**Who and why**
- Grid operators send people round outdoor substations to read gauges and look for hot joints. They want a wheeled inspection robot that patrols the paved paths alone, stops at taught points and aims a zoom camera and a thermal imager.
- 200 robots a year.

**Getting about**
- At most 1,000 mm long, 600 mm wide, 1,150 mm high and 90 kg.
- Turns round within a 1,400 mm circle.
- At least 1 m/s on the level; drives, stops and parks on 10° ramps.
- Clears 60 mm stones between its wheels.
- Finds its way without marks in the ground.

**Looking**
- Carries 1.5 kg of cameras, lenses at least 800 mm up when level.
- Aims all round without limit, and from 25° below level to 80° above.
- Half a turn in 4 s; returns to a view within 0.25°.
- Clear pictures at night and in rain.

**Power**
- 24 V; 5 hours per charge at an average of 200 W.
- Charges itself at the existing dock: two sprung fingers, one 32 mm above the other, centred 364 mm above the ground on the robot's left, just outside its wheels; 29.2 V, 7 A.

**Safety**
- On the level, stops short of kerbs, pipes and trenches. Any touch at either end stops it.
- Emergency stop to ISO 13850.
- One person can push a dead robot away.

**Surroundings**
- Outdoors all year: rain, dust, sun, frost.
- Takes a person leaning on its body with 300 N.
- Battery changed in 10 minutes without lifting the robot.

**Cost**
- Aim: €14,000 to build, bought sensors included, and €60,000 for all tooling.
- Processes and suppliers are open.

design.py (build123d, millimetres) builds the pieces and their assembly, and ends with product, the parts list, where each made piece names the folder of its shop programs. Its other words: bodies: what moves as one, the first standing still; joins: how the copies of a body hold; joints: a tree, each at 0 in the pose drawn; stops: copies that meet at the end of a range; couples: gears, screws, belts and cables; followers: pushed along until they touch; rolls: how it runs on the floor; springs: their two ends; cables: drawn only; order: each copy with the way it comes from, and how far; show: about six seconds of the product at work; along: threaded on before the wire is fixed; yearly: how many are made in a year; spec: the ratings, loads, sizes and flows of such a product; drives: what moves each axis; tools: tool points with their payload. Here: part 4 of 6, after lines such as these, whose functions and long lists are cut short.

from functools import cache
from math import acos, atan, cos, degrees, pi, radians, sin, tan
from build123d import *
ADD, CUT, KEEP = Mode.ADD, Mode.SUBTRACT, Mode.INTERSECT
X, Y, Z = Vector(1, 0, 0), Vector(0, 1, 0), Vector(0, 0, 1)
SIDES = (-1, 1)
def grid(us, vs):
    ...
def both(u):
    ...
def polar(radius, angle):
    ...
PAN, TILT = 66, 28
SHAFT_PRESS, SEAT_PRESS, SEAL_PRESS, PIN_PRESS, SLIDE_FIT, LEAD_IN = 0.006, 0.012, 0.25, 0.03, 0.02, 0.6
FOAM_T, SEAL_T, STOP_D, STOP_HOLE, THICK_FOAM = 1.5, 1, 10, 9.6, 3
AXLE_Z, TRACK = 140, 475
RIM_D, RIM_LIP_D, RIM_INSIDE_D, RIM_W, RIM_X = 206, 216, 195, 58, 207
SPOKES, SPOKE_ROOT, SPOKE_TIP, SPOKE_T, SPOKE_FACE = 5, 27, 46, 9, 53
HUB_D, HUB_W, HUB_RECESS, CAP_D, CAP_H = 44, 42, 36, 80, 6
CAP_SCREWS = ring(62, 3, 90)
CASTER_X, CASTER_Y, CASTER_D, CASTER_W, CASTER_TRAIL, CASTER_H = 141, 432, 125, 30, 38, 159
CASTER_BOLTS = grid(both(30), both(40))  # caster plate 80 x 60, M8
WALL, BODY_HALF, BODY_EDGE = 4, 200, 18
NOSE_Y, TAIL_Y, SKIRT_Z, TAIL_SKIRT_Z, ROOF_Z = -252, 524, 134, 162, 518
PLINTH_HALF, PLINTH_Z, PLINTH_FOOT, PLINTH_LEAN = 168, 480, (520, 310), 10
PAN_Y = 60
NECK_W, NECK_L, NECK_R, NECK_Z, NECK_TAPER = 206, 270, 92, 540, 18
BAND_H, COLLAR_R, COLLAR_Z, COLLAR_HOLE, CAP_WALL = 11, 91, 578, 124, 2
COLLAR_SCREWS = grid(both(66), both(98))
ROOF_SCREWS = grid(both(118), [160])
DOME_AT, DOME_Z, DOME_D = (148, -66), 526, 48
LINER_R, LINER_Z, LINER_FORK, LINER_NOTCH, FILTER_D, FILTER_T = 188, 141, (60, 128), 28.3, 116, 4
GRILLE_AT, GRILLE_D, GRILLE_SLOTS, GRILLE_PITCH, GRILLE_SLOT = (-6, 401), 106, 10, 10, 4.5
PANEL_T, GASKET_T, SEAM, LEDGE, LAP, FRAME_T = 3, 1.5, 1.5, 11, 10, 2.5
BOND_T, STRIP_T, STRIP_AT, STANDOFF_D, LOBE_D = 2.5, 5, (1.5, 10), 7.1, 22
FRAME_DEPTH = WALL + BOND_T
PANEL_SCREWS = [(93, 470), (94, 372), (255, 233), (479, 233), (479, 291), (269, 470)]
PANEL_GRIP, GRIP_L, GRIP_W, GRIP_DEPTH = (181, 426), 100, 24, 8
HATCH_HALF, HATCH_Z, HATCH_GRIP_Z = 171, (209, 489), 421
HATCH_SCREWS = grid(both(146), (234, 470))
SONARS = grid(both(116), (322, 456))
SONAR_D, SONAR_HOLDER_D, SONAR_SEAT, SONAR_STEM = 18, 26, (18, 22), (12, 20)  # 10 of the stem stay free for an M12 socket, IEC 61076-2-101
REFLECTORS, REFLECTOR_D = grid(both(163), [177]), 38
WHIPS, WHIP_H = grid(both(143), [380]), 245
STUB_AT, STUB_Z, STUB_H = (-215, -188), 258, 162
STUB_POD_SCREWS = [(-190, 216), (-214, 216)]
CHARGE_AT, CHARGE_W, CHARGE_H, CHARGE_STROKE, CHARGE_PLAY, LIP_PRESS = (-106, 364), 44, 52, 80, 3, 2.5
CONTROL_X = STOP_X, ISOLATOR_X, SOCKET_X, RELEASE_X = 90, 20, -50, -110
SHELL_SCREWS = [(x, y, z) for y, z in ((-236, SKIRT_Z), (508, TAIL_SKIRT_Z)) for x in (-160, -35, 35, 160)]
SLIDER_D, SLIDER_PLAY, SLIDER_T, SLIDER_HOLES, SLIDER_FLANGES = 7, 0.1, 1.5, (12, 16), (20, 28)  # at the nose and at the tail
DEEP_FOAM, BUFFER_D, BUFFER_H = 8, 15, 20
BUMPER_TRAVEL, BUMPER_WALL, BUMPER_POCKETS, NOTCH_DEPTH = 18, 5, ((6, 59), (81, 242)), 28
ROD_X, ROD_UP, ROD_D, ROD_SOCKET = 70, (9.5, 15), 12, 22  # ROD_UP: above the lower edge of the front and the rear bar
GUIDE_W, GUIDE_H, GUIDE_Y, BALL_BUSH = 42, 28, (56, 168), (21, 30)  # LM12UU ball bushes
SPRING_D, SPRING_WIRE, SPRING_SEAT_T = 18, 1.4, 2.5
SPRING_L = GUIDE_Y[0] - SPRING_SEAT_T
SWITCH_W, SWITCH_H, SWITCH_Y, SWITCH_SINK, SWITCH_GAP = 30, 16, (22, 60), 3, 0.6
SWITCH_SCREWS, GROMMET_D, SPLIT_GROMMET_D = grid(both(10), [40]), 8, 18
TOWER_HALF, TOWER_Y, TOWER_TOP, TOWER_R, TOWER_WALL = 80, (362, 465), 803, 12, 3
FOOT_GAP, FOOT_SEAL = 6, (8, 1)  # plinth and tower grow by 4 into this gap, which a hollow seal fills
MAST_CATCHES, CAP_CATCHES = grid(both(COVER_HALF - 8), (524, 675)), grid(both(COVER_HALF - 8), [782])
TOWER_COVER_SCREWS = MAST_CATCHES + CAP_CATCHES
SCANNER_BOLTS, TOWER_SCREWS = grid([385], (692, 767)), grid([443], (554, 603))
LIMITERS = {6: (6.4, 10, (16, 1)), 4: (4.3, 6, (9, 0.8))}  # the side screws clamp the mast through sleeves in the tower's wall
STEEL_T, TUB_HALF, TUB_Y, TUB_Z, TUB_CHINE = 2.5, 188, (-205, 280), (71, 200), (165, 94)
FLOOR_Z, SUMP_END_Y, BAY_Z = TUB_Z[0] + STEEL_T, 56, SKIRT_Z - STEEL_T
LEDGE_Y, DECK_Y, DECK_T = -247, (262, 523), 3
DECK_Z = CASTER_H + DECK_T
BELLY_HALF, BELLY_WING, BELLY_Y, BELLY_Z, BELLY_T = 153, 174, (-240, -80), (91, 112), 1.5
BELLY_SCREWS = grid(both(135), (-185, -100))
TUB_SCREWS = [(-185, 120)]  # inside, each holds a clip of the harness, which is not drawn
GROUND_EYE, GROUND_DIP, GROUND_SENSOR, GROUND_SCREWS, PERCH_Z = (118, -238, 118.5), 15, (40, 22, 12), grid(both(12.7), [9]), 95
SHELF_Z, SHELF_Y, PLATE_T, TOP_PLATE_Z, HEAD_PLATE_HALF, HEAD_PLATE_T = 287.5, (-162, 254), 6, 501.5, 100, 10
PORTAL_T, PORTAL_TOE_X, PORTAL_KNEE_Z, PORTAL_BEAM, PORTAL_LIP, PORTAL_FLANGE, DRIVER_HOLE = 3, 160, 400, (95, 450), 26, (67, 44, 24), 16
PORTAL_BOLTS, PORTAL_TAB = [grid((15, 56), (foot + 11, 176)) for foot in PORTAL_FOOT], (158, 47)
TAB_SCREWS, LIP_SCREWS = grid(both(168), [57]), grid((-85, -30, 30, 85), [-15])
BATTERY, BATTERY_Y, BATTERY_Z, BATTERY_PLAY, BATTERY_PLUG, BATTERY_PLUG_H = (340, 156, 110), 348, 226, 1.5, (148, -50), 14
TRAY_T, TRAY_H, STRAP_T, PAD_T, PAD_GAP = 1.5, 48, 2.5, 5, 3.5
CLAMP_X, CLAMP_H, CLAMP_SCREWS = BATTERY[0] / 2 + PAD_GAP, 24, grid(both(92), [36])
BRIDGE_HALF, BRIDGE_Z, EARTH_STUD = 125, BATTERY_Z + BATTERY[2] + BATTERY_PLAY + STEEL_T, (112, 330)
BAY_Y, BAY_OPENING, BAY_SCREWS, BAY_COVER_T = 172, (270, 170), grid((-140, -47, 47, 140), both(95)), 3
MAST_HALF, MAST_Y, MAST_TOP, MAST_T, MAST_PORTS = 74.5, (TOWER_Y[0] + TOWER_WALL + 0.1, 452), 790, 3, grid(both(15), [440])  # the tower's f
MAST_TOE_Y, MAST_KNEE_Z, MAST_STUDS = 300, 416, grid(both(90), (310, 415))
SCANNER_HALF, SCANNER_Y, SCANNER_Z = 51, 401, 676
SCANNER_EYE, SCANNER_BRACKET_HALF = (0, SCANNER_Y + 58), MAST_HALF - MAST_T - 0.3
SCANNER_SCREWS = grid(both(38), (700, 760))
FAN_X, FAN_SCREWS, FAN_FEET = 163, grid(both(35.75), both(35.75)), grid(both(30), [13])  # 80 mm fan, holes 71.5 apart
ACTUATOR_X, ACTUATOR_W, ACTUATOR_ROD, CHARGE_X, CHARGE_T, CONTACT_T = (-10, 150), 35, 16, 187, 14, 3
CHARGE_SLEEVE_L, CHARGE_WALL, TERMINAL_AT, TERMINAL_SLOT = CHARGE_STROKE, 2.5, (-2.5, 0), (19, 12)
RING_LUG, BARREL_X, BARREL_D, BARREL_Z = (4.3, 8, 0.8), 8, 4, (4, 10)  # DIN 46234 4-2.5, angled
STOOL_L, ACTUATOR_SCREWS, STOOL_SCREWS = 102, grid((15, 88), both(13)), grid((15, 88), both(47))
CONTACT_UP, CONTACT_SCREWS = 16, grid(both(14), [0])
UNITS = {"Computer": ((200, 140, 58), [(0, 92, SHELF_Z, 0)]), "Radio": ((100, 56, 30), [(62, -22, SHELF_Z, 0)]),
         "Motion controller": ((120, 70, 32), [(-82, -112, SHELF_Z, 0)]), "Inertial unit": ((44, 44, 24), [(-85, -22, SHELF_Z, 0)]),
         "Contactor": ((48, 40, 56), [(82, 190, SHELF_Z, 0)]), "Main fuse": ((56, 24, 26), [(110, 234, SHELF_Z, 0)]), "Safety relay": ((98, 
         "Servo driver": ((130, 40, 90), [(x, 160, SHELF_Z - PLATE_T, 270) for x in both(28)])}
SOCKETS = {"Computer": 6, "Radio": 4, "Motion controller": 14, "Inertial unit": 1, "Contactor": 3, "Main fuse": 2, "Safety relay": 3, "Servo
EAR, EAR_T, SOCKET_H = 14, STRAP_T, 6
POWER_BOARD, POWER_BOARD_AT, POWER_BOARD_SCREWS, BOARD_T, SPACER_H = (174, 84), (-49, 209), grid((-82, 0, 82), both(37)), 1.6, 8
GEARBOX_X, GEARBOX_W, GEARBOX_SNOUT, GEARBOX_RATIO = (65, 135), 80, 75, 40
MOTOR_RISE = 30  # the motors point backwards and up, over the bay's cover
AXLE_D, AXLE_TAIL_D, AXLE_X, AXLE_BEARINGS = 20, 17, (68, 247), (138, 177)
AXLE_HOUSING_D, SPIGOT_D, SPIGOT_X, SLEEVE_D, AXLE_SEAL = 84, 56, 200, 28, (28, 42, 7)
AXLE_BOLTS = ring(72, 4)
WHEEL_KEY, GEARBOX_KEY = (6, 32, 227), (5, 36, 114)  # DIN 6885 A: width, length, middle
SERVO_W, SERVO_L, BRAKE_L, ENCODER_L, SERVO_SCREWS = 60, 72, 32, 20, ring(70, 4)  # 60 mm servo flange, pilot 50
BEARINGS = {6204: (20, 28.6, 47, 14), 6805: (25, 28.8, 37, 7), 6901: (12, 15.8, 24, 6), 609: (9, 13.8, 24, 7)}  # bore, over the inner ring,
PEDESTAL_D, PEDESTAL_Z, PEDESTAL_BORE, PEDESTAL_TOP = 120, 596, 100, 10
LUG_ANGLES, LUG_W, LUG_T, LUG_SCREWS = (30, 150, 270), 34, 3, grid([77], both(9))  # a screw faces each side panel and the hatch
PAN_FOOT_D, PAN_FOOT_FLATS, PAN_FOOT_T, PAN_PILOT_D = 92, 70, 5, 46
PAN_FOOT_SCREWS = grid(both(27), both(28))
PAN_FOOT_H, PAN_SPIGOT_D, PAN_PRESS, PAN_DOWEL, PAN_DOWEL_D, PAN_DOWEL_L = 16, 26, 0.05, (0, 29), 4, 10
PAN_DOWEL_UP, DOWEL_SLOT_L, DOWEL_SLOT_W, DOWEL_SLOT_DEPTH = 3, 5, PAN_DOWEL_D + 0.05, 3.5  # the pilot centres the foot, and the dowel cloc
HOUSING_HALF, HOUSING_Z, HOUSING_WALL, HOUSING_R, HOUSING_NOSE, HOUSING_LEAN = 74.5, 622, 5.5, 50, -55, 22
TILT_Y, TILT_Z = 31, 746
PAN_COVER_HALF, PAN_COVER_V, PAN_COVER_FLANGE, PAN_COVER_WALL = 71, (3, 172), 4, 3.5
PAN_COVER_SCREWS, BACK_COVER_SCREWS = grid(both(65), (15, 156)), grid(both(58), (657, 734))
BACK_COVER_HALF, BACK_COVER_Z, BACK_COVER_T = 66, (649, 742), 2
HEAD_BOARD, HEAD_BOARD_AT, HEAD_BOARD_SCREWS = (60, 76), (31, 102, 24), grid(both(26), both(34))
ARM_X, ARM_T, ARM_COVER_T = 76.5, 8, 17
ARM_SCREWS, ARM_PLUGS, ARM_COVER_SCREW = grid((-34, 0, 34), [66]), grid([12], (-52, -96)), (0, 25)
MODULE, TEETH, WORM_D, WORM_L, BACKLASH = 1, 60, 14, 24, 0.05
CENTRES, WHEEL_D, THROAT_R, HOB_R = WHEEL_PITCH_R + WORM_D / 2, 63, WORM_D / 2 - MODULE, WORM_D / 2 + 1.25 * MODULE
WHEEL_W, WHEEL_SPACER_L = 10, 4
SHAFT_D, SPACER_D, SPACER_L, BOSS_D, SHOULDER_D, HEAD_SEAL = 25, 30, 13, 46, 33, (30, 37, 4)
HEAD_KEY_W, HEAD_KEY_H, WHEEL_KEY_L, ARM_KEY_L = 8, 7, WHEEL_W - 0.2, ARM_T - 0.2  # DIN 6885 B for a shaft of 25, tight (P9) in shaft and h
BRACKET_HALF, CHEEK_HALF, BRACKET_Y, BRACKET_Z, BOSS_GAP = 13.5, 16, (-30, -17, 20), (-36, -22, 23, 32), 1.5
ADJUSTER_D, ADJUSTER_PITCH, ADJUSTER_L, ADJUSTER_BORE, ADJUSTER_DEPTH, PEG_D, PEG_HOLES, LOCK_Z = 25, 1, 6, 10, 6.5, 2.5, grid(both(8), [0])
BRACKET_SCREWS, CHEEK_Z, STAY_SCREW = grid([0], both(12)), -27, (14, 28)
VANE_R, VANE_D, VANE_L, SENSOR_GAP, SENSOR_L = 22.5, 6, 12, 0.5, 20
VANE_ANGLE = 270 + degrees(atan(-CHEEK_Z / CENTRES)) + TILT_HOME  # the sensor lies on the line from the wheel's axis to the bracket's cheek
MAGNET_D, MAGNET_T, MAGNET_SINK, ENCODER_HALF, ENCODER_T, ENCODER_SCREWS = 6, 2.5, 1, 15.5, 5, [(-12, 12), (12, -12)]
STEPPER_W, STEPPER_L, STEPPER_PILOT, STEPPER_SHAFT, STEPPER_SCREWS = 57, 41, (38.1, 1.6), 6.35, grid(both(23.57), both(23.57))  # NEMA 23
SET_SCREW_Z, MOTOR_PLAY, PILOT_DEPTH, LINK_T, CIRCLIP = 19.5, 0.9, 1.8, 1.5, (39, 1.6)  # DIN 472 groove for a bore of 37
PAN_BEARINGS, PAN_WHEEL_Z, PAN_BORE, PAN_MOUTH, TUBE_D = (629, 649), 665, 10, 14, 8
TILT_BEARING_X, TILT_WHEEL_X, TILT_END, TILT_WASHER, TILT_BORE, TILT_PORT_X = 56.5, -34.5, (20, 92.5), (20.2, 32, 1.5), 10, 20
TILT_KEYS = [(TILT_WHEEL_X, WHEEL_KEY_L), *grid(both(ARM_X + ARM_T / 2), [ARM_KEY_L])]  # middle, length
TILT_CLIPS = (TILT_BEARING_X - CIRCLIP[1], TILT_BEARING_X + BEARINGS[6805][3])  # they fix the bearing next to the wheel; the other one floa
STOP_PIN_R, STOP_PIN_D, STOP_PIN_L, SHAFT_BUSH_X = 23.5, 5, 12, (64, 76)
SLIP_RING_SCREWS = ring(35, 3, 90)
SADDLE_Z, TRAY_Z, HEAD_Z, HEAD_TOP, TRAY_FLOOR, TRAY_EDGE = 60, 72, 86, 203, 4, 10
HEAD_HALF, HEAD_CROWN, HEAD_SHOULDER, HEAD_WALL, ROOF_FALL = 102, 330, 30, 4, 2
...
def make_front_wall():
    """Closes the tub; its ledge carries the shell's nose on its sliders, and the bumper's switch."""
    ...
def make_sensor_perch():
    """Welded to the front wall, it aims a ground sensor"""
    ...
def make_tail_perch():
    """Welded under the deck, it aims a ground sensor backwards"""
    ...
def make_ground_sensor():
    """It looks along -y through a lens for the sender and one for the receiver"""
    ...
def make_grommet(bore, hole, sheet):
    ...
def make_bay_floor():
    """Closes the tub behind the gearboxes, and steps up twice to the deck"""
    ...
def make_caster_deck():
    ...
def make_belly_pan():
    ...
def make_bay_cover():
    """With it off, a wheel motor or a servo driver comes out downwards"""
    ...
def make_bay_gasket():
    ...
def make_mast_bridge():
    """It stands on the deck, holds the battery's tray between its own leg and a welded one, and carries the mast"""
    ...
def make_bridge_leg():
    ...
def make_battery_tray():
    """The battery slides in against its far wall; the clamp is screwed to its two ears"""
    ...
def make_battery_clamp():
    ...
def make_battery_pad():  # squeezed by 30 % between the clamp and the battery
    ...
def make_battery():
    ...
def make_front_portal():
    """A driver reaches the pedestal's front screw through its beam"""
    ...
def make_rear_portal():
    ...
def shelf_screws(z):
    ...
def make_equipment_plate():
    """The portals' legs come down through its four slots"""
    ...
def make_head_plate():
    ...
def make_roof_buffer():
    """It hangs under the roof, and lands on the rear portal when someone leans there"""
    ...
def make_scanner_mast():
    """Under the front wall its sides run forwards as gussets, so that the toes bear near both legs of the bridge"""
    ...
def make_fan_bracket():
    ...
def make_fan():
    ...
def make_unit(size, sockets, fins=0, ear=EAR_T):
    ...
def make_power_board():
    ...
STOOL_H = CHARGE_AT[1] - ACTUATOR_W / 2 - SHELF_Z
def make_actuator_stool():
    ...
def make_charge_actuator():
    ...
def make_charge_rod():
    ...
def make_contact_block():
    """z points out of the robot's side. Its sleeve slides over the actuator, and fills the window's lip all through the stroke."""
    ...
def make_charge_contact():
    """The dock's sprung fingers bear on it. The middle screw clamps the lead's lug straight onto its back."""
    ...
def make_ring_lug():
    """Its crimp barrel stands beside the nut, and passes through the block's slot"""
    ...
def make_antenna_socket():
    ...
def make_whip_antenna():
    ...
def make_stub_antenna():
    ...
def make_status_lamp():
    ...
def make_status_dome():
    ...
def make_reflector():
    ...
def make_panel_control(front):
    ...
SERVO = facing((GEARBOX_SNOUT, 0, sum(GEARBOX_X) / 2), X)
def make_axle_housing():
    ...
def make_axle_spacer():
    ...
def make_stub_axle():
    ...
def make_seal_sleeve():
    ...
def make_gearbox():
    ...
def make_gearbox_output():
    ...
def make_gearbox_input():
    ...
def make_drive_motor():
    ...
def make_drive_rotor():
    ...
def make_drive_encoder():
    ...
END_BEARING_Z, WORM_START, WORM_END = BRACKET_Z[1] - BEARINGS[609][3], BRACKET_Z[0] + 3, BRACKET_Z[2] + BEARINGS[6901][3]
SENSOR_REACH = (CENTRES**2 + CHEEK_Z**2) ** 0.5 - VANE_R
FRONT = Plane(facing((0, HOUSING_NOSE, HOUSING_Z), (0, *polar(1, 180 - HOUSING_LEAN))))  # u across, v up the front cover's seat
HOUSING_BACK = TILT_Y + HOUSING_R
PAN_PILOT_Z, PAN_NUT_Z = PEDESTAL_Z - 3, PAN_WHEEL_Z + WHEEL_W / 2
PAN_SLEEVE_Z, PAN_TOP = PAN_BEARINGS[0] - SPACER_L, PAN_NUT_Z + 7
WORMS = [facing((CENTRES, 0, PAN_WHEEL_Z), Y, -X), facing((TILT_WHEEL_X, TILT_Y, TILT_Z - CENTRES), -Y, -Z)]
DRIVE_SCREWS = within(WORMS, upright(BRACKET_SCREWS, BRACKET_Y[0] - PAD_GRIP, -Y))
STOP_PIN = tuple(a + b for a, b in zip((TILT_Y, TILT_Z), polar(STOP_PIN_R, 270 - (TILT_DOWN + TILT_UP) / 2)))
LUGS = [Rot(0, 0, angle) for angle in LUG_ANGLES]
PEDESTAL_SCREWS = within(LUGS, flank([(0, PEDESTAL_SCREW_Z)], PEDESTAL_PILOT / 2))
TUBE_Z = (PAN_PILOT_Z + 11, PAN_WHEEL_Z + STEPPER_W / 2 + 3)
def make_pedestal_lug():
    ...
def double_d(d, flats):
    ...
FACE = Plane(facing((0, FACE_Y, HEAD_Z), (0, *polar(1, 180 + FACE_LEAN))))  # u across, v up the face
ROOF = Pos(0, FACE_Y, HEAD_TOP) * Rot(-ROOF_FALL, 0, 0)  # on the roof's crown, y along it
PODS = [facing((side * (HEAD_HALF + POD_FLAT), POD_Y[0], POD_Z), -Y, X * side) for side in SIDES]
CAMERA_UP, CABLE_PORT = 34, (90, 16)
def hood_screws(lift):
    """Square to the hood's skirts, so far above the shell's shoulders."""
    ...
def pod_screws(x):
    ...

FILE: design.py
def make_wiper_spindle():
    with BuildPart() as spindle:
        turned([(0, -20), (15, -20), (15, -15), (6, -15), (6, WIPER_HUB_Z[0]), (0, WIPER_HUB_Z[0])])
        along_z(double_d(6, 4.2), WIPER_HUB_Z[0], WIPER_HUB_Z[1] - 0.3)
        along_z(discs(4), WIPER_HUB_Z[0], WIPER_HUB_Z[1] + 4)
    return spindle.part


def make_wiper_hub():
    low, high = WIPER_HUB_Z
    with BuildPart() as hub:
        along_z(rect(-7, WIPER_SCREWS[1][0] + 5, *both(6), 4), low, high)
        along_z(double_d(6.2, 4.3) + discs(3, WIPER_SCREWS), low, high, CUT)
    return hub.part


def make_wiper_arm():
    """A cranked leaf spring. Free, its tip lies 2.5 lower, so it presses the blade on with 1.5 N wherever the motor seats."""
    (width, t), high, low = WIPER_LEAF, WIPER_HUB_Z[1], BLADE_Z[1]
    with BuildPart() as arm:
        along_y(strip([(WIPER_SCREWS[0][0] - 3.5, high), (WIPER_CRANK[0], high), (WIPER_CRANK[1], low), (BLADE_AT + 8, low)], t, 2), *both(width / 2))
        along_z(discs(CLEAR[3], WIPER_SCREWS + BLADE_SCREWS), low, high + t, CUT)
    return arm.part


def make_blade_carrier():
    low, high = BLADE_Z
    with BuildPart() as carrier:
        along_z(slot(BLADE_L, 3.5, (BLADE_AT, 0)), low - 1.5, low + 1)
        along_z(slot(18, 5.5, (BLADE_AT, 0)), low - 1.5, high)
        holes(level(BLADE_SCREWS, high), 3, high - low)
    return carrier.part


def make_wiper_blade():
    back, lip = BLADE_Z[0] - 1.5, MASK_T - WINDOW_DEPTH - WIPER_PRESS
    with BuildPart() as blade:
        along_x(outline([(-1.5, back), (-0.3, lip), (0.3, lip), (1.5, back)]), BLADE_AT - BLADE_L / 2 + 1, BLADE_AT + BLADE_L / 2 - 1)
    return blade.part


def make_block(length, width, height):
    with BuildPart() as block:
        along_z(rect(*both(length / 2), *both(width / 2), 2), 0, height)
    return block.part


# ---------------------------------------------------------------- where each copy stands; of a pair, the robot's right or front one is first

def up(z):
    return Pos(0, 0, z)


BAY, PACK, POWER, STOOL = Pos(0, BAY_Y, BAY_Z - SEAL_T), Pos(0, BATTERY_Y, BATTERY_Z), Pos(*POWER_BOARD_AT, SHELF_Z), Pos(0, CHARGE_AT[0], SHELF_Z)
AXLES = [facing((0, 0, AXLE_Z), X * side, (0, *polar(1, MOTOR_RISE))) for side in SIDES]
SERVOS = within(AXLES, [SERVO])
CASTER_AXLES = within(CASTERS, [facing((0, CASTER_TRAIL, CASTER_D / 2), X)])
PLUG = facing((CHARGE_X, *CHARGE_AT), X)
CONTACTS = [PLUG * Rot(0, 0, turn) * Pos(0, CONTACT_UP) for turn in (180, 0)]
TERMINALS = within(CONTACTS, level([TERMINAL_AT], CHARGE_T, -Z))
SONAR_SEATS = [Pos(x, nose_y(z), z) for x, z in SONARS]
SLIDERS = [facing((x, y, z - (STEEL_T if y < 0 else DECK_T) - SLIDER_PLAY), -Z) for x, y, z in SHELL_SCREWS]
BASE = Pos(0, PAN_Y)
PEDESTAL = BASE * up(TOP_PLATE_Z)
TURRET = BASE * Rot(0, 0, PAN)
HEAD = TURRET * Pos(0, TILT_Y, TILT_Z) * Rot(-TILT, 0, 0)
CHEEKS = [HEAD * facing((0, 0, 0), X * side, Y * side) for side in SIDES]
CROSS = CHEEKS[1]
WHEELS = [BASE * up(PAN_WHEEL_Z), CROSS * up(TILT_WHEEL_X)]
DRIVES = within([TURRET], WORMS)
WORM_SHAFTS = [DRIVES[0] * Rot(0, 0, TEETH * PAN), DRIVES[1] * Rot(0, 0, 180 - TEETH * TILT)]
SENSOR_ARMS = [drive * facing((0, BRACKET_Y[2], CHEEK_Z), Y, (x, 0, -CHEEK_Z)) for drive, x in zip(DRIVES, (CENTRES, -CENTRES))]
STAY = DRIVES[0] * facing((STAY_SCREW[0], STEPPER_W / 2, STAY_SCREW[1]), Y, (CENTRES - STAY_SCREW[0], 0, -STAY_SCREW[1]))
SENSORS, ENCODERS = within(SENSOR_ARMS, [Pos(SENSOR_REACH)]), within(DRIVES, level([(0, 0)], BRACKET_Z[0], -Z))
COVER = TURRET * FRONT.location * up(SEAL_T)
CONTROLLER = COVER * facing(HEAD_BOARD_AT, -Z, -X)
TRAY, WINDOW, LAMPS = HEAD * up(TRAY_Z + TRAY_FLOOR), HEAD * FACE.location, within([HEAD], PODS)
LAMP_SEATS = within(LAMPS, [up(-LAMP_GAP)])
CAMERAS = [HEAD * Pos(x, 0, SLED_Z) for x in both(LENS_X)]
WIPER = WINDOW * Pos(0, WIPER_UP) * Rot(0, 0, WIPER_PARK)


def flanks(points, x):
    return flank(points, -x) + flank(points, x)


def on_arms(points):
    return within([HEAD], flanks(points, ARM_X + ARM_T))


def portal_nuts(k):
    return within([PORTALS[k]], behind(flanks(PORTAL_BOLTS[k], WALL_X) + level(TAB_SCREWS, SHELF_Z, -Z) + level(LIP_SCREWS, PORTAL_TOP), PORTAL_T))


def on_rods(y):
    return within(BUMPERS, upright(RODS, y, Y))


PLACES = {
    # chassis
    "Chassis tub": [Pos()],
    "Front wall": [Pos()],
    "Bay floor": [Pos()],
    "Caster deck": [Pos()],
    "Guide seat": [Pos()],
    "Mast bridge": [Pos()],
    "Bridge leg": [Pos()],
    "Sensor perch": [Pos(x) for x in both(GROUND_EYE[0])],
    "Tail perch": [Pos(x) for x in both(GROUND_EYE[0])],
    "Tub nut": level(BELLY_SCREWS, FLOOR_Z) + behind(flanks(TUB_SCREWS, TUB_HALF), STEEL_T),
    "Tub screw": flanks(TUB_SCREWS, TUB_HALF),
    "Ledge nut": behind(switch_screws(0, -SWITCH_H / 2), STEEL_T),
    "Floor nut": within([BAY], level(BAY_SCREWS, SEAL_T + STEEL_T)),
    "Deck nut": behind(switch_screws(1, -SWITCH_H / 2), DECK_T),
    "Guide nut": behind(guide_screws(0, -GUIDE_H / 2), STEEL_T) + behind(guide_screws(1, -GUIDE_H / 2), DECK_T),
    "Mast stud": level(MAST_STUDS, BRIDGE_Z - STEEL_T),
    "Earth stud": level([EARTH_STUD], BRIDGE_Z - STEEL_T),
    "Earth nut": level([EARTH_STUD], BRIDGE_Z),
    "Bay cover": [BAY * up(-BAY_COVER_T)],
    "Battery tray": [PACK],
    "Bay gasket": [BAY],
    "Bay cover stop": within([BAY], level(BAY_SCREWS, 0)),
    "Bay cover screw": within([BAY], level(BAY_SCREWS, -BAY_COVER_T, -Z)),
    "Battery": [PACK],
    "Battery pad": within([PACK], flank(grid(both(55), [CLAMP_SCREWS[0][1]]), BATTERY[0] / 2)),
    "Battery clamp": [PACK],
    "Battery clamp nut": within([PACK], behind(flank(CLAMP_SCREWS, CLAMP_X), TRAY_T)),
    "Battery clamp screw": within([PACK], flank(CLAMP_SCREWS, CLAMP_X + STRAP_T)),
    "Belly pan": [Pos()],
    "Belly screw": level(BELLY_SCREWS, TUB_Z[0] - BELLY_T, -Z),
    "Front portal": PORTALS[:1],
    "Rear portal": PORTALS[1:],
    "Portal nut": portal_nuts(0) + portal_nuts(1),
    "Portal screw": portal_bolts(),
    "Tab screw": within(PORTALS, level(TAB_SCREWS, SHELF_Z - PLATE_T, -Z)),
    "Head plate screw": within(PORTALS, level(LIP_SCREWS, TOP_PLATE_Z)),
    "Equipment plate": [Pos()],
    "Head plate": [up(TOP_PLATE_Z)],
    "Pedestal lug": within([PEDESTAL], LUGS),
    "Lug screw": within([PEDESTAL], within(LUGS, level(LUG_SCREWS, -HEAD_PLATE_T - LUG_T, -Z))),
    "Roof buffer": level(ROOF_SCREWS, ROOF_Z - WALL, -Z),
    "Grommet": GROMMETS,
    "Deck grommet": TAIL_GROMMETS,
    "Mast grommet": upright(MAST_PORTS, MAST_Y[0], -Y),
    # casters
    "Caster plate": CASTERS,
    "Caster fork": CASTERS,
    "Caster wheel": CASTER_AXLES,
    "Caster tyre": CASTER_AXLES,
    "Caster bolt": within(CASTERS, level(CASTER_BOLTS, DECK_Z)),
    "Caster nut": within(CASTERS, level(CASTER_BOLTS, CASTER_H - 4, -Z)),
    # wheel drives
    "Axle housing": AXLES,
    "Stub axle": AXLES,
    "Axle spacer": within(AXLES, [up(AXLE_BEARINGS[0] + BEARINGS[6204][3])]),
    "Axle bearing inner": within(AXLES, [up(z) for z in AXLE_BEARINGS]),
    "Axle bearing outer": within(AXLES, [up(z) for z in AXLE_BEARINGS]),
    "Seal sleeve": within(AXLES, [up(AXLE_BEARINGS[1] + BEARINGS[6204][3])]),
    "Axle seal": within(AXLES, [up(SPIGOT_X - AXLE_SEAL[2])]),
    "Wheel key": within(AXLES, [keyseat(AXLE_D, *WHEEL_KEY[::2])]),
    "Gearbox key": within(AXLES, [keyseat(AXLE_TAIL_D, *GEARBOX_KEY[::2])]),
    "Gearbox": AXLES,
    "Gearbox output": AXLES,
    "Gearbox input": SERVOS,
    "Drive motor": SERVOS,
    "Drive rotor": SERVOS,
    "Drive brake": within(SERVOS, [up(SERVO_L)]),
    "Drive encoder": within(SERVOS, [up(SERVO_L + BRAKE_L)]),
    "Motor screw": within(SERVOS, level(SERVO_SCREWS, 7)),
    "Gearbox bolt": within(AXLES, level(AXLE_BOLTS, GEARBOX_X[0], -Z)),
    "Axle housing screw": within(AXLES, level(AXLE_BOLTS, TUB_HALF)),
    "Gearbox washer": within(AXLES, level([(0, 0)], GEARBOX_X[0], -Z)),
    "Gearbox end screw": within(AXLES, level([(0, 0)], GEARBOX_X[0] - 4, -Z)),
    "Rim": within(AXLES, [up(RIM_X)]),
    "Tyre": within(AXLES, [up(TRACK / 2)]),
    "Wheel washer": within(AXLES, [up(RIM_X + HUB_W)]),
    "Wheel screw": within(AXLES, [up(RIM_X + HUB_W + 3)]),
    "Hub cap": within(AXLES, [up(RIM_X + SPOKE_FACE)]),
    "Hub cap screw": within(AXLES, level(CAP_SCREWS, RIM_X + SPOKE_FACE + CAP_H)),
    # bumpers
    "Front bumper": BUMPERS[:1],
    "Rear bumper": BUMPERS[1:],
    "Bumper guide": within(BUMPERS, GUIDES),
    "Ball bush": within(BUMPERS, within(GUIDES, upright([(0, 0)], GUIDE_Y[0], -Y) + upright([(0, 0)], GUIDE_Y[1], Y))),
    "Guide rod": on_rods(0),
    "Rod washer": on_rods(GUIDE_Y[1]),
    "Rod screw": on_rods(GUIDE_Y[1] + 2),
    "Stop sleeve": on_rods(0),
    "Bumper spring": on_rods(0),
    "Spring seat": on_rods(SPRING_L),
    "Bumper switch": SWITCHES,
    "Switch plunger": SWITCHES,
    "Guide screw": guide_screws(0, GUIDE_H / 2) + guide_screws(1, GUIDE_H / 2),
    "Switch screw": within(SWITCHES, level(SWITCH_SCREWS, SWITCH_H / 2 - SWITCH_SINK)),
    "Ground sensor": GROUND_EYES,
    "Ground sensor screw": within(GROUND_EYES, level(GROUND_SCREWS, -GROUND_SENSOR[2] / 2 - STEEL_T, -Z)),
    # electronics
    "Computer": unit_places("Computer"),
    "Radio": unit_places("Radio"),
    "Motion controller": unit_places("Motion controller"),
    "Inertial unit": unit_places("Inertial unit"),
    "Contactor": unit_places("Contactor"),
    "Main fuse": unit_places("Main fuse"),
    "Safety relay": unit_places("Safety relay"),
    "Servo driver": unit_places("Servo driver"),
    "Driver screw": driver_screws(EAR_T),
    "Shelf screw": shelf_screws(EAR_T),
    "Power board": [POWER * up(SPACER_H)],
    "Board spacer": within([POWER], level(POWER_BOARD_SCREWS, 0)),
    "Power board screw": within([POWER], level(POWER_BOARD_SCREWS, SPACER_H + BOARD_T)),
    "Fan bracket": FANS,
    "Fan nut": within(FANS, level(FAN_SCREWS, -STRAP_T, -Z)),
    "Fan": FANS,
    "Fan screw": within(FANS, level(FAN_SCREWS, 25)),
    # charging slide
    "Actuator stool": [STOOL],
    "Stool nut": within([STOOL], level(STOOL_SCREWS, STRAP_T)),
    "Stool screw": within([STOOL], level(STOOL_SCREWS, -PLATE_T, -Z)),
    "Charge actuator": [Pos(0, *CHARGE_AT)],
    "Charge rod": [Pos(0, *CHARGE_AT)],
    "Actuator screw": within([STOOL], level(ACTUATOR_SCREWS, STOOL_H - STRAP_T, -Z)),
    "Contact block": [PLUG],
    "Contact block screw": [PLUG * up(CHARGE_T)],
    "Charge contact": within(CONTACTS, [up(CHARGE_T)]),
    "Contact screw": within(CONTACTS, level(CONTACT_SCREWS, CHARGE_T + CONTACT_T)),
    "Contact nut": within(CONTACTS, level(CONTACT_SCREWS, CHARGE_T - 2 * CHARGE_WALL, -Z)),
    "Terminal screw": within(CONTACTS, level([TERMINAL_AT], CHARGE_T + CONTACT_T)),
    "Ring lug": TERMINALS,
    "Terminal washer": within(TERMINALS, [up(RING_LUG[2])]),
    "Terminal nut": within(TERMINALS, [up(RING_LUG[2] + 0.5)]),
    # shell
    "Body shell": [Pos()],
    "Shell insert": shell_holes()[0][0],
    "Nose slider": SLIDERS[:4],
    "Shell slider": SLIDERS[4:],
    "Shell screw": within(SLIDERS, [up(SLIDER_T)]),
    "Roof screw": level(ROOF_SCREWS, ROOF_Z),
    "Arch liner": [Pos(x) for x in both(BODY_HALF - WALL - PANEL_T / 2)],
    "Arch seal": [Pos(x) for x in both((BODY_HALF - WALL - PANEL_T + TUB_HALF) / 2)],
    "Charge seal": flank([CHARGE_AT], BODY_HALF - WALL - DEEP_FOAM),
    "Fan filter": flanks([GRILLE_AT], BODY_HALF - WALL),
    "Hatch": [Pos()],
    "Hatch gasket": [Pos()],
    "Hatch bond": [Pos()],
    "Hatch frame": [Pos()],
    "Hatch frame nut": on_nose(HATCH_SCREWS, FRAME_DEPTH + FRAME_T),
    "Hatch screw": on_nose(HATCH_SCREWS),
    "Sonar holder": SONAR_SEATS,
    "Sonar": within(SONAR_SEATS, upright([(0, 0)], SONAR_SEAT[0], -Y)),
    "Sonar nut": within(SONAR_SEATS, upright([(0, 0)], SONAR_SEAT[1], Y)),
    "Side panel": [Pos(x) for x in both(BODY_HALF - PANEL_T / 2)],
    "Panel gasket": [Pos(x) for x in both(BODY_HALF - FRAME_DEPTH + STRIP_T / 2)],
    "Panel bond": [Pos(x) for x in both(BODY_HALF - WALL - BOND_T / 2)],
    "Panel frame": [Pos(x) for x in both(BODY_HALF - FRAME_DEPTH - FRAME_T / 2)],
    "Panel frame nut": flanks(PANEL_SCREWS, BODY_HALF - FRAME_DEPTH - FRAME_T),
    "Panel screw": flanks(PANEL_SCREWS, BODY_HALF),
    "Finger grip": behind(flanks([PANEL_GRIP], BODY_HALF) + on_nose([(0, HATCH_GRIP_Z)]), PANEL_T),
    "Antenna pod": [Pos()],
    "Antenna pod insert": flank(STUB_POD_SCREWS, -BODY_HALF, X),
    "Antenna pod screw": flank(STUB_POD_SCREWS, WALL - BODY_HALF, X),
    "Stub antenna": level([STUB_AT], STUB_Z),
    "Stub nut": level([STUB_AT], STUB_Z - 4, -Z),
    "Antenna socket": level(WHIPS, PLINTH_Z),
    "Socket nut": level(WHIPS, PLINTH_Z - WALL, -Z),
    "Whip antenna": level(WHIPS, PLINTH_Z),
    "Lamp boss": [Pos()],
    "Status lamp": level([DOME_AT], DOME_Z),
    "Status dome": level([DOME_AT], DOME_Z),
    "Stop button": [on_plinth(STOP_X)],
    "Isolator": [on_plinth(ISOLATOR_X)],
    "Charging socket": [on_plinth(SOCKET_X)],
    "Brake release": [on_plinth(RELEASE_X)],
    "Panel nut": behind(level([DOME_AT], DOME_Z) + shell_holes()[-1][0], WALL),
    "Reflector": on_nose(REFLECTORS),
    "Reflector nut": upright(REFLECTORS, NOSE_Y + WALL, Y),
    "Collar": [BASE],
    "Neck seal": [BASE * up(COLLAR_Z - CAP_WALL - THICK_FOAM)],
    "Collar ring": [BASE],
    "Collar insert": within([BASE], level(COLLAR_SCREWS, NECK_Z, -Z)),
    "Collar screw": within([BASE], level(COLLAR_SCREWS, NECK_Z - WALL, -Z)),
    # tower
    "Scanner mast": [Pos()],
    "Mast nut": behind(flanks(TOWER_SCREWS, MAST_HALF) + upright(MAST_CATCHES, MAST_Y[0], -Y), MAST_T),
    "Mast foot nut": level(MAST_STUDS, BRIDGE_Z + MAST_T),
    "Tower": [Pos()],
    "Tower gasket": [up(PLINTH_Z + FOOT_GAP)],
    "Tower cap": [Pos()],
    "Cap tongue": [Pos()],
    "Tongue nut": upright(CAP_CATCHES, MAST_Y[0] + MAST_T + BACK_COVER_T, Y),
    "Tower cover": [Pos(0, TOWER_Y[0] - SEAL_T - BACK_COVER_T)],
    "Tower cover gasket": [Pos(0, TOWER_Y[0] - FOAM_T)],
    "Tower cover stop": upright(TOWER_COVER_SCREWS, TOWER_Y[0], -Y),
    "Tower cover screw": upright(TOWER_COVER_SCREWS, TOWER_Y[0] - SEAL_T - BACK_COVER_T, -Y),
    "Tower sleeve": flanks(TOWER_SCREWS, TOWER_HALF),
    "Tower screw": flanks(TOWER_SCREWS, TOWER_HALF + LIMITERS[4][2][1]),
    "Scanner bracket": [Pos()],
    "Bracket nut": behind(flanks(SCANNER_BOLTS, SCANNER_BRACKET_HALF), STEEL_T),
    "Bolt sleeve": flanks(SCANNER_BOLTS, TOWER_HALF),
    "Scanner bolt": flanks(SCANNER_BOLTS, TOWER_HALF + LIMITERS[6][2][1]),
    "Scanner": [Pos()],
    "Scanner hood": [Pos(SCANNER_EYE)],
    "Scanner sill": [Pos()],
    "Sill seal": [Pos()],
    "Scanner screw": upright(SCANNER_SCREWS, SCANNER_Y - STEEL_T, -Y),
    # pan unit
    "Pedestal": [PEDESTAL],
    "Pedestal screw": within([PEDESTAL], within(PEDESTAL_SCREWS, [up(LUG_T)])),
    "Pan foot": [BASE],
    "Pan foot dowel": [BASE * Pos(*PAN_DOWEL, PEDESTAL_Z + PAN_DOWEL_UP - PAN_DOWEL_L)],
    "Pan shaft": [BASE],
    "Pan foot screw": within([BASE], level(PAN_FOOT_SCREWS, PEDESTAL_Z + PAN_FOOT_T)),
    "Slip ring": [BASE * up(PAN_PILOT_Z)],
    "Slip ring rotor": [TURRET * up(PAN_PILOT_Z)],
    "Slip ring screw": within([BASE], level(SLIP_RING_SCREWS, PAN_PILOT_Z - 2.5, -Z)),
    "Coupling sleeve": [TURRET * up(PAN_PILOT_Z)],
    "Wire tube": [TURRET * up(TUBE_Z[0])],
    "Tube stay": [STAY],
    "Stay screw": [STAY * up(LINK_T)],
    "Pan housing": [TURRET],
    "Pan bearing inner": [BASE * up(z) for z in PAN_BEARINGS],
    "Pan bearing outer": [BASE * up(z) for z in PAN_BEARINGS],
    "Tilt bearing inner": within(CHEEKS, [up(TILT_BEARING_X)]),
    "Tilt bearing outer": within(CHEEKS, [up(TILT_BEARING_X)]),
    "Circlip": [TURRET * up(PAN_BEARINGS[0] - 1.55), *(CHEEKS[0] * up(x + 0.05) for x in TILT_CLIPS)],
    "Head seal": within([TURRET], level([(0, 0)], HOUSING_Z + 4.5, -Z)) + within(CHEEKS, [up(HOUSING_HALF - 4.5)]),
    "Bearing spacer": [BASE * up(PAN_BEARINGS[1] - SPACER_L), CROSS * up(-TILT_BEARING_X), *within(CHEEKS, [up(ARM_X - SPACER_L)]), BASE * up(PAN_SLEEVE_Z)],
    "Wheel spacer": within(WHEELS, [up(-WHEEL_W / 2 - WHEEL_SPACER_L)]),
    "Worm wheel": WHEELS,
    "Vane pin": within(WHEELS, [Pos(*polar(VANE_R, VANE_ANGLE), 0)]),
    "Worm wheel key": within(WHEELS, [keyseat(SHAFT_D, HEAD_KEY_W, 0)]),
    "Pan nut": [BASE * up(PAN_NUT_Z)],
    "Worm bracket": DRIVES,
    "Worm": WORM_SHAFTS,
    "Worm bearing inner": within(DRIVES, [up(BRACKET_Z[2])]),
    "Worm bearing outer": within(DRIVES, [up(BRACKET_Z[2])]),
    "Worm end bearing inner": within(DRIVES, [up(END_BEARING_Z)]),
    "Worm end bearing outer": within(DRIVES, [up(END_BEARING_Z)]),
    "Worm adjuster": within(DRIVES, [up(END_BEARING_Z)]),
    "Adjuster screw": within(DRIVES, upright([(0, LOCK_Z)], ADJUSTER_D / 2 + 6, Y)),
    "Stepper": within(DRIVES, [up(BRACKET_Z[3])]),
    "Stepper rotor": within(WORM_SHAFTS, [up(BRACKET_Z[3])]),
    "Stepper screw": within(DRIVES, level(STEPPER_SCREWS, BRACKET_Z[3] + 5)),

    "Worm set screw": within(WORM_SHAFTS, upright([(0, SET_SCREW_Z)], STEPPER_SHAFT / 2 + 3.5, Y)),
    "Worm bracket screw": within([TURRET], DRIVE_SCREWS),
    "Sensor arm": SENSOR_ARMS,
    "Sensor arm screw": within(SENSOR_ARMS, [up(LINK_T)]),
    "Home sensor": within(SENSORS, [up(VANE_L + SENSOR_GAP - BRACKET_Y[2])]),
    "Sensor nut": within(SENSORS, level([(0, 0)], 0, -Z) + [up(LINK_T)]),
    "Worm encoder": ENCODERS,
    "Encoder magnet": within(WORM_SHAFTS, level([(0, 0)], WORM_START + MAGNET_SINK, -Z)),
    "Encoder screw": within(DRIVES, level(ENCODER_SCREWS, BRACKET_Z[0] - ENCODER_T, -Z)),
    "Pan cover": [COVER],
    "Pan gasket": [COVER * up(-SEAL_T)],
    "Pan cover stop": within([COVER], level(PAN_COVER_SCREWS, -SEAL_T)),
    "Pan cover screw": within([COVER], level(PAN_COVER_SCREWS, PAN_COVER_FLANGE)),
    "Pan tilt board": [CONTROLLER],
    "Pan tilt board screw": within([CONTROLLER], level(HEAD_BOARD_SCREWS, BOARD_T)),
    "Back cover": [TURRET * Pos(0, HOUSING_BACK + SEAL_T)],
    "Back gasket": [TURRET * Pos(0, HOUSING_BACK)],
    "Back cover stop": within([TURRET], upright(BACK_COVER_SCREWS, HOUSING_BACK, Y)),
    "Back cover screw": within([TURRET], upright(BACK_COVER_SCREWS, HOUSING_BACK + SEAL_T + BACK_COVER_T, Y)),
    # tilt shaft and arms
    "Tilt shaft": [CROSS],
    "Shaft bush": [CROSS],
    "Tilt stop pin": within([TURRET], flanks([STOP_PIN], HOUSING_HALF - STOP_PIN_L / 2)),
    "Tilt arm": [HEAD * Pos(x) for x in both(ARM_X + ARM_T / 2)],
    "Arm key": within([CROSS], [keyseat(SHAFT_D, HEAD_KEY_W, z) for z, _ in TILT_KEYS[1:]]),
    "Tilt washer": within(CHEEKS, [up(ARM_X + ARM_T)]),
    "Tilt nut": within(CHEEKS, [up(ARM_X + ARM_T + TILT_WASHER[2])]),
    "Arm screw": on_arms(ARM_SCREWS),
    "Arm plug": on_arms(ARM_PLUGS),
    "Arm cover": within(CHEEKS, [up(ARM_X + ARM_T)]),
    "Arm cover screw": within(on_arms([ARM_COVER_SCREW]), [up(ARM_COVER_T - 4)]),
    "Saddle": [HEAD],
    "Saddle screw": within([HEAD], level(SADDLE_SCREWS, TRAY_Z + TRAY_FLOOR)),
    # head
    "Head tray": [HEAD],
    "Cable bush": [HEAD * Pos(*CABLE_PORT, HEAD_Z - SEAL_T)],
    "Head gasket": [HEAD * up(HEAD_Z - SEAL_T)],
    "Tray stop": within([HEAD], level(TRAY_SCREWS, HEAD_Z - SEAL_T)),
    "Head shell": [HEAD],
    "Tray screw": within([HEAD], level(TRAY_SCREWS, TRAY_Z, -Z)),
    "Camera sled": [HEAD],
    "Sled screw": within([TRAY], level(SLED_SCREWS, SLED_T) + within([Pos(0, ENCODER_Y)], ear_screws(ENCODER_BOX))),
    "Zoom camera": CAMERAS[1:],
    "Thermal camera": CAMERAS[:1],
    "Camera screw": within(CAMERAS, level(CAMERA_SCREWS, -SLED_T, -Z)),
    "Video server": [TRAY * Pos(0, ENCODER_Y)],
    "Demister": [TRAY * Pos(0, DEMISTER_Y)],
    "Desiccant": [HEAD * Pos(0, DESICCANT_Y, TRAY_Z - SEAL_T)],
    "Chin cover": [HEAD * up(TRAY_Z - SEAL_T - CHIN_COVER_T)],
    "Chin gasket": [HEAD * up(TRAY_Z - SEAL_T)],
    "Chin cover stop": within([HEAD], level(CHIN_SCREWS, TRAY_Z - SEAL_T)),
    "Chin cover screw": within([HEAD], level(CHIN_SCREWS, TRAY_Z - SEAL_T - CHIN_COVER_T, -Z)),
    "Microphone": within([HEAD], flank(MIC_HOLES[2:3], HEAD_WALL - HEAD_HALF, X)),
    "Window mask": [WINDOW * up(-WINDOW_DEPTH)],
    "Glass window": [WINDOW * Pos(LENS_X, LENS_UP, MASK_T - WINDOW_DEPTH)],
    "Germanium window": [WINDOW * Pos(-LENS_X, LENS_UP, MASK_T - WINDOW_DEPTH)],
    "Wiper motor": [WIPER],
    "Wiper spindle": [WIPER],
    "Wiper motor nut": [WIPER],
    "Wiper hub": [WIPER],
    "Wiper arm": [WIPER],
    "Blade carrier": [WIPER],
    "Wiper blade": [WIPER],
    "Wiper screw": within([WIPER], level(WIPER_SCREWS, WIPER_HUB_Z[1] + WIPER_LEAF[1]) + level(BLADE_SCREWS, BLADE_Z[1] + WIPER_LEAF[1])),
    "Wiper nut": [WIPER * up(WIPER_HUB_Z[1])],
    "Lamp pod": LAMPS,
    "Lamp pod screw": within(LAMPS, pod_screws(-POD_FLAT - HEAD_WALL)),
    "Lamp": LAMP_SEATS,
    "Lamp glass": LAMP_SEATS,
    "Lamp gasket": LAMP_SEATS,
    "Lamp bezel": LAMPS,
    "Bezel screw": within(LAMPS, level(BEZEL_SCREWS, BEZEL_T)),
    "Hood": [HEAD * ROOF],
    "Hood spacer": within([HEAD * ROOF], hood_screws(0)),
    "Hood screw": within([HEAD * ROOF], hood_screws(HOOD_GAP + HOOD_T)),
}


def placed(name, piece):
    return [place * piece for place in PLACES[name]]


if __name__ == "__main__":
    assembly = Compound(children=[
        *placed("Chassis tub", make_chassis_tub()),  # Chassis tub
        *placed("Front wall", make_front_wall()),  # Front wall
        *placed("Bay floor", make_bay_floor()),  # Bay floor
        *placed("Caster deck", make_caster_deck()),  # Caster deck
        *placed("Guide seat", make_guide_seat()),  # Guide seat
        *placed("Mast bridge", make_mast_bridge()),  # Mast bridge
        *placed("Bridge leg", make_bridge_leg()),  # Bridge leg
        *placed("Sensor perch", make_sensor_perch()),  # Sensor perch
        *placed("Tail perch", make_tail_perch()),  # Tail perch
        *placed("Tub nut", make_clinch_nut(4)),  # Tub nut
        *placed("Tub screw", make_button_screw(4, 10)),  # Tub screw
        *placed("Ledge nut", make_clinch_nut(4)),  # Ledge nut
        *placed("Floor nut", make_clinch_nut(5)),  # Floor nut
        *placed("Deck nut", make_clinch_nut(4)),  # Deck nut
        *placed("Guide nut", make_clinch_nut(5)),  # Guide nut
        *placed("Mast stud", make_stud(6, 15)),  # Mast stud
        *placed("Earth stud", make_stud(5, 12)),  # Earth stud
        *placed("Earth nut", make_nut(5, 8, 4.7)),  # Earth nut
        *placed("Bay cover", make_bay_cover()),  # Bay cover
        *placed("Battery tray", make_battery_tray()),  # Battery tray
        *placed("Bay gasket", make_bay_gasket()),  # Bay gasket
        *placed("Bay cover stop", make_ring(5.3, STOP_D, SEAL_T)),  # Bay cover stop
        *placed("Bay cover screw", make_button_screw(5, 10)),  # Bay cover screw
        *placed("Battery", make_battery()),  # Battery
        *placed("Battery pad", make_battery_pad()),  # Battery pad
        *placed("Battery clamp", make_battery_clamp()),  # Battery clamp
        *placed("Battery clamp nut", make_clinch_nut(5)),  # Battery clamp nut
        *placed("Battery clamp screw", make_button_screw(5, 10)),  # Battery clamp screw
        *placed("Belly pan", make_belly_pan()),  # Belly pan
        *placed("Belly screw", make_button_screw(4, 6)),  # Belly screw
        *placed("Front portal", make_front_portal()),  # Front portal
        *placed("Rear portal", make_rear_portal()),  # Rear portal
        *placed("Portal nut", make_clinch_nut(6)),  # Portal nut
        *placed("Portal screw", make_button_screw(6, 12)),  # Portal screw
        *placed("Tab screw", make_button_screw(6, 16)),  # Tab screw
        *placed("Head plate screw", make_button_screw(6, 20)),  # Head plate screw
        *placed("Equipment plate", make_equipment_plate()),  # Equipment plate
        *placed("Head plate", make_head_plate()),  # Head plate
        *placed("Pedestal lug", make_pedestal_lug()),  # Pedestal lug
        *placed("Lug screw", make_button_screw(5, 12)),  # Lug screw
        *placed("Roof buffer", make_roof_buffer()),  # Roof buffer
        *placed("Grommet", make_grommet(3.5, GROMMET_D, STEEL_T)),  # Grommet
        *placed("Deck grommet", make_grommet(3.5, SPLIT_GROMMET_D, DECK_T)),  # Deck grommet
        *placed("Mast grommet", make_grommet(5, SPLIT_GROMMET_D, MAST_T)),  # Mast grommet
        *placed("Caster plate", make_caster_plate()),  # Caster plate
        *placed("Caster fork", make_caster_fork()),  # Caster fork
        *placed("Caster wheel", make_caster_wheel()),  # Caster wheel
        *placed("Caster tyre", make_caster_tyre()),  # Caster tyre
        *placed("Caster bolt", make_hex_bolt(8, 16, 13, 5.3)),  # Caster bolt
        *placed("Caster nut", make_nut(8, 13, 6.8)),  # Caster nut
        *placed("Axle housing", make_axle_housing()),  # Axle housing
        *placed("Stub axle", make_stub_axle()),  # Stub axle
        *placed("Axle spacer", make_axle_spacer()),  # Axle spacer
        *placed("Axle bearing inner", make_inner_ring(6204)),  # Axle bearing inner
        *placed("Axle bearing outer", make_outer_ring(6204)),  # Axle bearing outer
        *placed("Seal sleeve", make_seal_sleeve()),  # Seal sleeve
        *placed("Axle seal", make_lip_seal(*AXLE_SEAL)),  # Axle seal
        *placed("Wheel key", make_key(*WHEEL_KEY[:2])),  # Wheel key
        *placed("Gearbox key", make_key(*GEARBOX_KEY[:2])),  # Gearbox key
        *placed("Gearbox", make_gearbox()),  # Gearbox
        *placed("Gearbox output", make_gearbox_output()),  # Gearbox output
        *placed("Gearbox input", make_gearbox_input()),  # Gearbox input
        *placed("Drive motor", make_drive_motor()),  # Drive motor
        *placed("Drive rotor", make_drive_rotor()),  # Drive rotor
        *placed("Drive brake", make_ring(14.1, 58, BRAKE_L)),  # Drive brake
        *placed("Drive encoder", make_drive_encoder()),  # Drive encoder
        *placed("Motor screw", make_cap_screw(5, 16)),  # Motor screw
        *placed("Gearbox bolt", make_cap_screw(6, 80)),  # Gearbox bolt
        *placed("Axle housing screw", make_button_screw(6, 16)),  # Axle housing screw
        *placed("Gearbox washer", make_ring(8.4, 21, 4)),  # Gearbox washer
        *placed("Gearbox end screw", make_button_screw(8, 20)),  # Gearbox end screw
        *placed("Rim", make_rim()),  # Rim
        *placed("Tyre", make_tyre()),  # Tyre
        *placed("Wheel washer", make_ring(9, 28, 3)),  # Wheel washer
        *placed("Wheel screw", make_button_screw(8, 20)),  # Wheel screw
        *placed("Hub cap", make_hub_cap()),  # Hub cap
        *placed("Hub cap screw", make_flat_screw(4, 16)),  # Hub cap screw
        *placed("Front bumper", make_front_bumper()),  # Front bumper
        *placed("Rear bumper", make_rear_bumper()),  # Rear bumper
        *placed("Bumper guide", make_bumper_guide()),  # Bumper guide
        *placed("Ball bush", make_ring(ROD_D + SLIDE_FIT, BALL_BUSH[0] - SLIDE_FIT, -BALL_BUSH[1])),  # Ball bush
        *placed("Guide rod", make_guide_rod()),  # Guide rod
        *placed("Rod washer", make_ring(6.6, 25, 2)),  # Rod washer
        *placed("Rod screw", make_button_screw(6, 12)),  # Rod screw
        *placed("Stop sleeve", make_ring(ROD_D + 0.1, 14.5, SPRING_L - BUMPER_TRAVEL)),  # Stop sleeve
        *placed("Bumper spring", make_bumper_spring()),  # Bumper spring
        *placed("Spring seat", make_ring(13, 24, SPRING_SEAT_T)),  # Spring seat
        *placed("Bumper switch", make_bumper_switch()),  # Bumper switch
        *placed("Switch plunger", make_switch_plunger()),  # Switch plunger
        *placed("Guide screw", make_cap_screw(5, 35)),  # Guide screw
        *placed("Switch screw", make_button_screw(4, 20)),  # Switch screw
        *placed("Ground sensor", make_ground_sensor()),  # Ground sensor
        *placed("Ground sensor screw", make_button_screw(3, 8)),  # Ground sensor screw
        *placed("Computer", make_unit(UNITS["Computer"][0], SOCKETS["Computer"], 6)),  # Computer
        *placed("Radio", make_unit(UNITS["Radio"][0], SOCKETS["Radio"])),  # Radio
        *placed("Motion controller", make_unit(UNITS["Motion controller"][0], SOCKETS["Motion controller"])),  # Motion controller
        *placed("Inertial unit", make_unit(UNITS["Inertial unit"][0], SOCKETS["Inertial unit"])),  # Inertial unit
        *placed("Contactor", make_unit(UNITS["Contactor"][0], SOCKETS["Contactor"])),  # Contactor
        *placed("Main fuse", make_unit(UNITS["Main fuse"][0], SOCKETS["Main fuse"])),  # Main fuse
        *placed("Safety relay", make_unit(UNITS["Safety relay"][0], SOCKETS["Safety relay"])),  # Safety relay
        *placed("Servo driver", make_unit(UNITS["Servo driver"][0], SOCKETS["Servo driver"])),  # Servo driver
        *placed("Driver screw", make_button_screw(4, 8)),  # Driver screw
        *placed("Shelf screw", make_button_screw(4, 8)),  # Shelf screw
        *placed("Power board", make_power_board()),  # Power board
        *placed("Board spacer", make_board_spacer()),  # Board spacer
        *placed("Power board screw", make_button_screw(3, 6)),  # Power board screw
        *placed("Fan bracket", make_fan_bracket()),  # Fan bracket
        *placed("Fan nut", make_clinch_nut(4)),  # Fan nut
        *placed("Fan", make_fan()),  # Fan
        *placed("Fan screw", make_button_screw(4, 30)),  # Fan screw
        *placed("Actuator stool", make_actuator_stool()),  # Actuator stool
        *placed("Stool nut", make_clinch_nut(4)),  # Stool nut
        *placed("Stool screw", make_button_screw(4, 12)),  # Stool screw
        *placed("Charge actuator", make_charge_actuator()),  # Charge actuator
        *placed("Charge rod", make_charge_rod()),  # Charge rod
        *placed("Actuator screw", make_button_screw(4, 8)),  # Actuator screw
        *placed("Contact block", make_contact_block()),  # Contact block
        *placed("Contact block screw", make_flat_screw(5, 20)),  # Contact block screw
        *placed("Charge contact", make_charge_contact()),  # Charge contact
        *placed("Contact screw", make_flat_screw(3, 12)),  # Contact screw
        *placed("Contact nut", make_nut(3, 5.5, 2.4)),  # Contact nut
        *placed("Terminal screw", make_flat_screw(4, 10)),  # Terminal screw
        *placed("Ring lug", make_ring_lug()),  # Ring lug
        *placed("Terminal washer", make_ring(4.3, 9, 0.5)),  # Terminal washer
        *placed("Terminal nut", make_nut(4, 7, 3.2)),  # Terminal nut
        *placed("Body shell", make_body_shell()),  # Body shell
        *placed("Shell insert", make_ring(4, 5, -4)),  # Shell insert
        *placed("Nose slider", make_nose_slider()),  # Nose slider
        *placed("Shell slider", make_shell_slider()),  # Shell slider
        *placed("Shell screw", make_button_screw(4, 8)),  # Shell screw
        *placed("Roof screw", make_button_screw(4, 8)),  # Roof screw
        *placed("Arch liner", make_arch_liner()),  # Arch liner
        *placed("Arch seal", make_arch_seal()),  # Arch seal
        *placed("Charge seal", make_charge_seal()),  # Charge seal
        *placed("Fan filter", make_ring(0, FILTER_D, -FILTER_T)),  # Fan filter
        *placed("Hatch", make_hatch()),  # Hatch
        *placed("Hatch gasket", make_hatch_gasket()),  # Hatch gasket
        *placed("Hatch bond", make_hatch_bond()),  # Hatch bond
        *placed("Hatch frame", make_hatch_frame()),  # Hatch frame
        *placed("Hatch frame nut", make_ring(4, STANDOFF_D, FRAME_DEPTH + FRAME_T - PANEL_T)),  # Hatch frame nut
        *placed("Hatch screw", make_button_screw(4, 10)),  # Hatch screw
        *placed("Sonar holder", make_sonar_holder()),  # Sonar holder
        *placed("Sonar", make_sonar()),  # Sonar
        *placed("Sonar nut", make_nut(12, 18, 6)),  # Sonar nut
        *placed("Side panel", make_side_panel()),  # Side panel
        *placed("Panel gasket", make_panel_gasket()),  # Panel gasket
        *placed("Panel bond", make_panel_bond()),  # Panel bond
        *placed("Panel frame", make_panel_frame()),  # Panel frame
        *placed("Panel frame nut", make_ring(4, STANDOFF_D, FRAME_DEPTH + FRAME_T - PANEL_T)),  # Panel frame nut
        *placed("Panel screw", make_button_screw(4, 10)),  # Panel screw
        *placed("Finger grip", make_finger_grip()),  # Finger grip
        *placed("Antenna pod", make_antenna_pod()),  # Antenna pod
        *placed("Antenna pod insert", make_ring(4, 5, -6)),  # Antenna pod insert
        *placed("Antenna pod screw", make_button_screw(4, 10)),  # Antenna pod screw
        *placed("Stub antenna", make_stub_antenna()),  # Stub antenna
        *placed("Stub nut", make_nut(8, 13, 4)),  # Stub nut
        *placed("Antenna socket", make_antenna_socket()),  # Antenna socket
        *placed("Socket nut", make_nut(12, 18, 6)),  # Socket nut
        *placed("Whip antenna", make_whip_antenna()),  # Whip antenna
        *placed("Lamp boss", make_lamp_boss()),  # Lamp boss
        *placed("Status lamp", make_status_lamp()),  # Status lamp
        *placed("Status dome", make_status_dome()),  # Status dome
        *placed("Stop button", make_panel_control([(20, 4), (20, 14), (38, 14), (38, 24, -5), (0, 24)])),  # Stop button
        *placed("Isolator", make_panel_control([(24, 4), (22, 20, -2), (0, 20)])),  # Isolator
        *placed("Charging socket", make_panel_control([(26, 4), (26, 12, 1), (0, 12)])),  # Charging socket
        *placed("Brake release", make_panel_control([(22, 4), (22, 8, -2), (0, 8)])),  # Brake release
        *placed("Panel nut", make_nut(22, 26, 5)),  # Panel nut
        *placed("Reflector", make_reflector()),  # Reflector
        *placed("Reflector nut", make_nut(5, 8, 4.7)),  # Reflector nut
        *placed("Collar", make_collar()),  # Collar
        *placed("Neck seal", make_neck_seal()),  # Neck seal
        *placed("Collar ring", make_collar_ring()),  # Collar ring
        *placed("Collar insert", make_ring(4, 5, -6)),  # Collar insert
        *placed("Collar screw", make_button_screw(4, 10)),  # Collar screw
        *placed("Scanner mast", make_scanner_mast()),  # Scanner mast
        *placed("Mast nut", make_clinch_nut(4)),  # Mast nut
        *placed("Mast foot nut", make_nut(6, 10, 5.2)),  # Mast foot nut
        *placed("Tower", make_tower()),  # Tower
        *placed("Tower gasket", make_tower_gasket()),  # Tower gasket
        *placed("Tower cap", make_tower_cap()),  # Tower cap
        *placed("Cap tongue", make_cap_tongue()),  # Cap tongue
        *placed("Tongue nut", make_clinch_nut(4)),  # Tongue nut
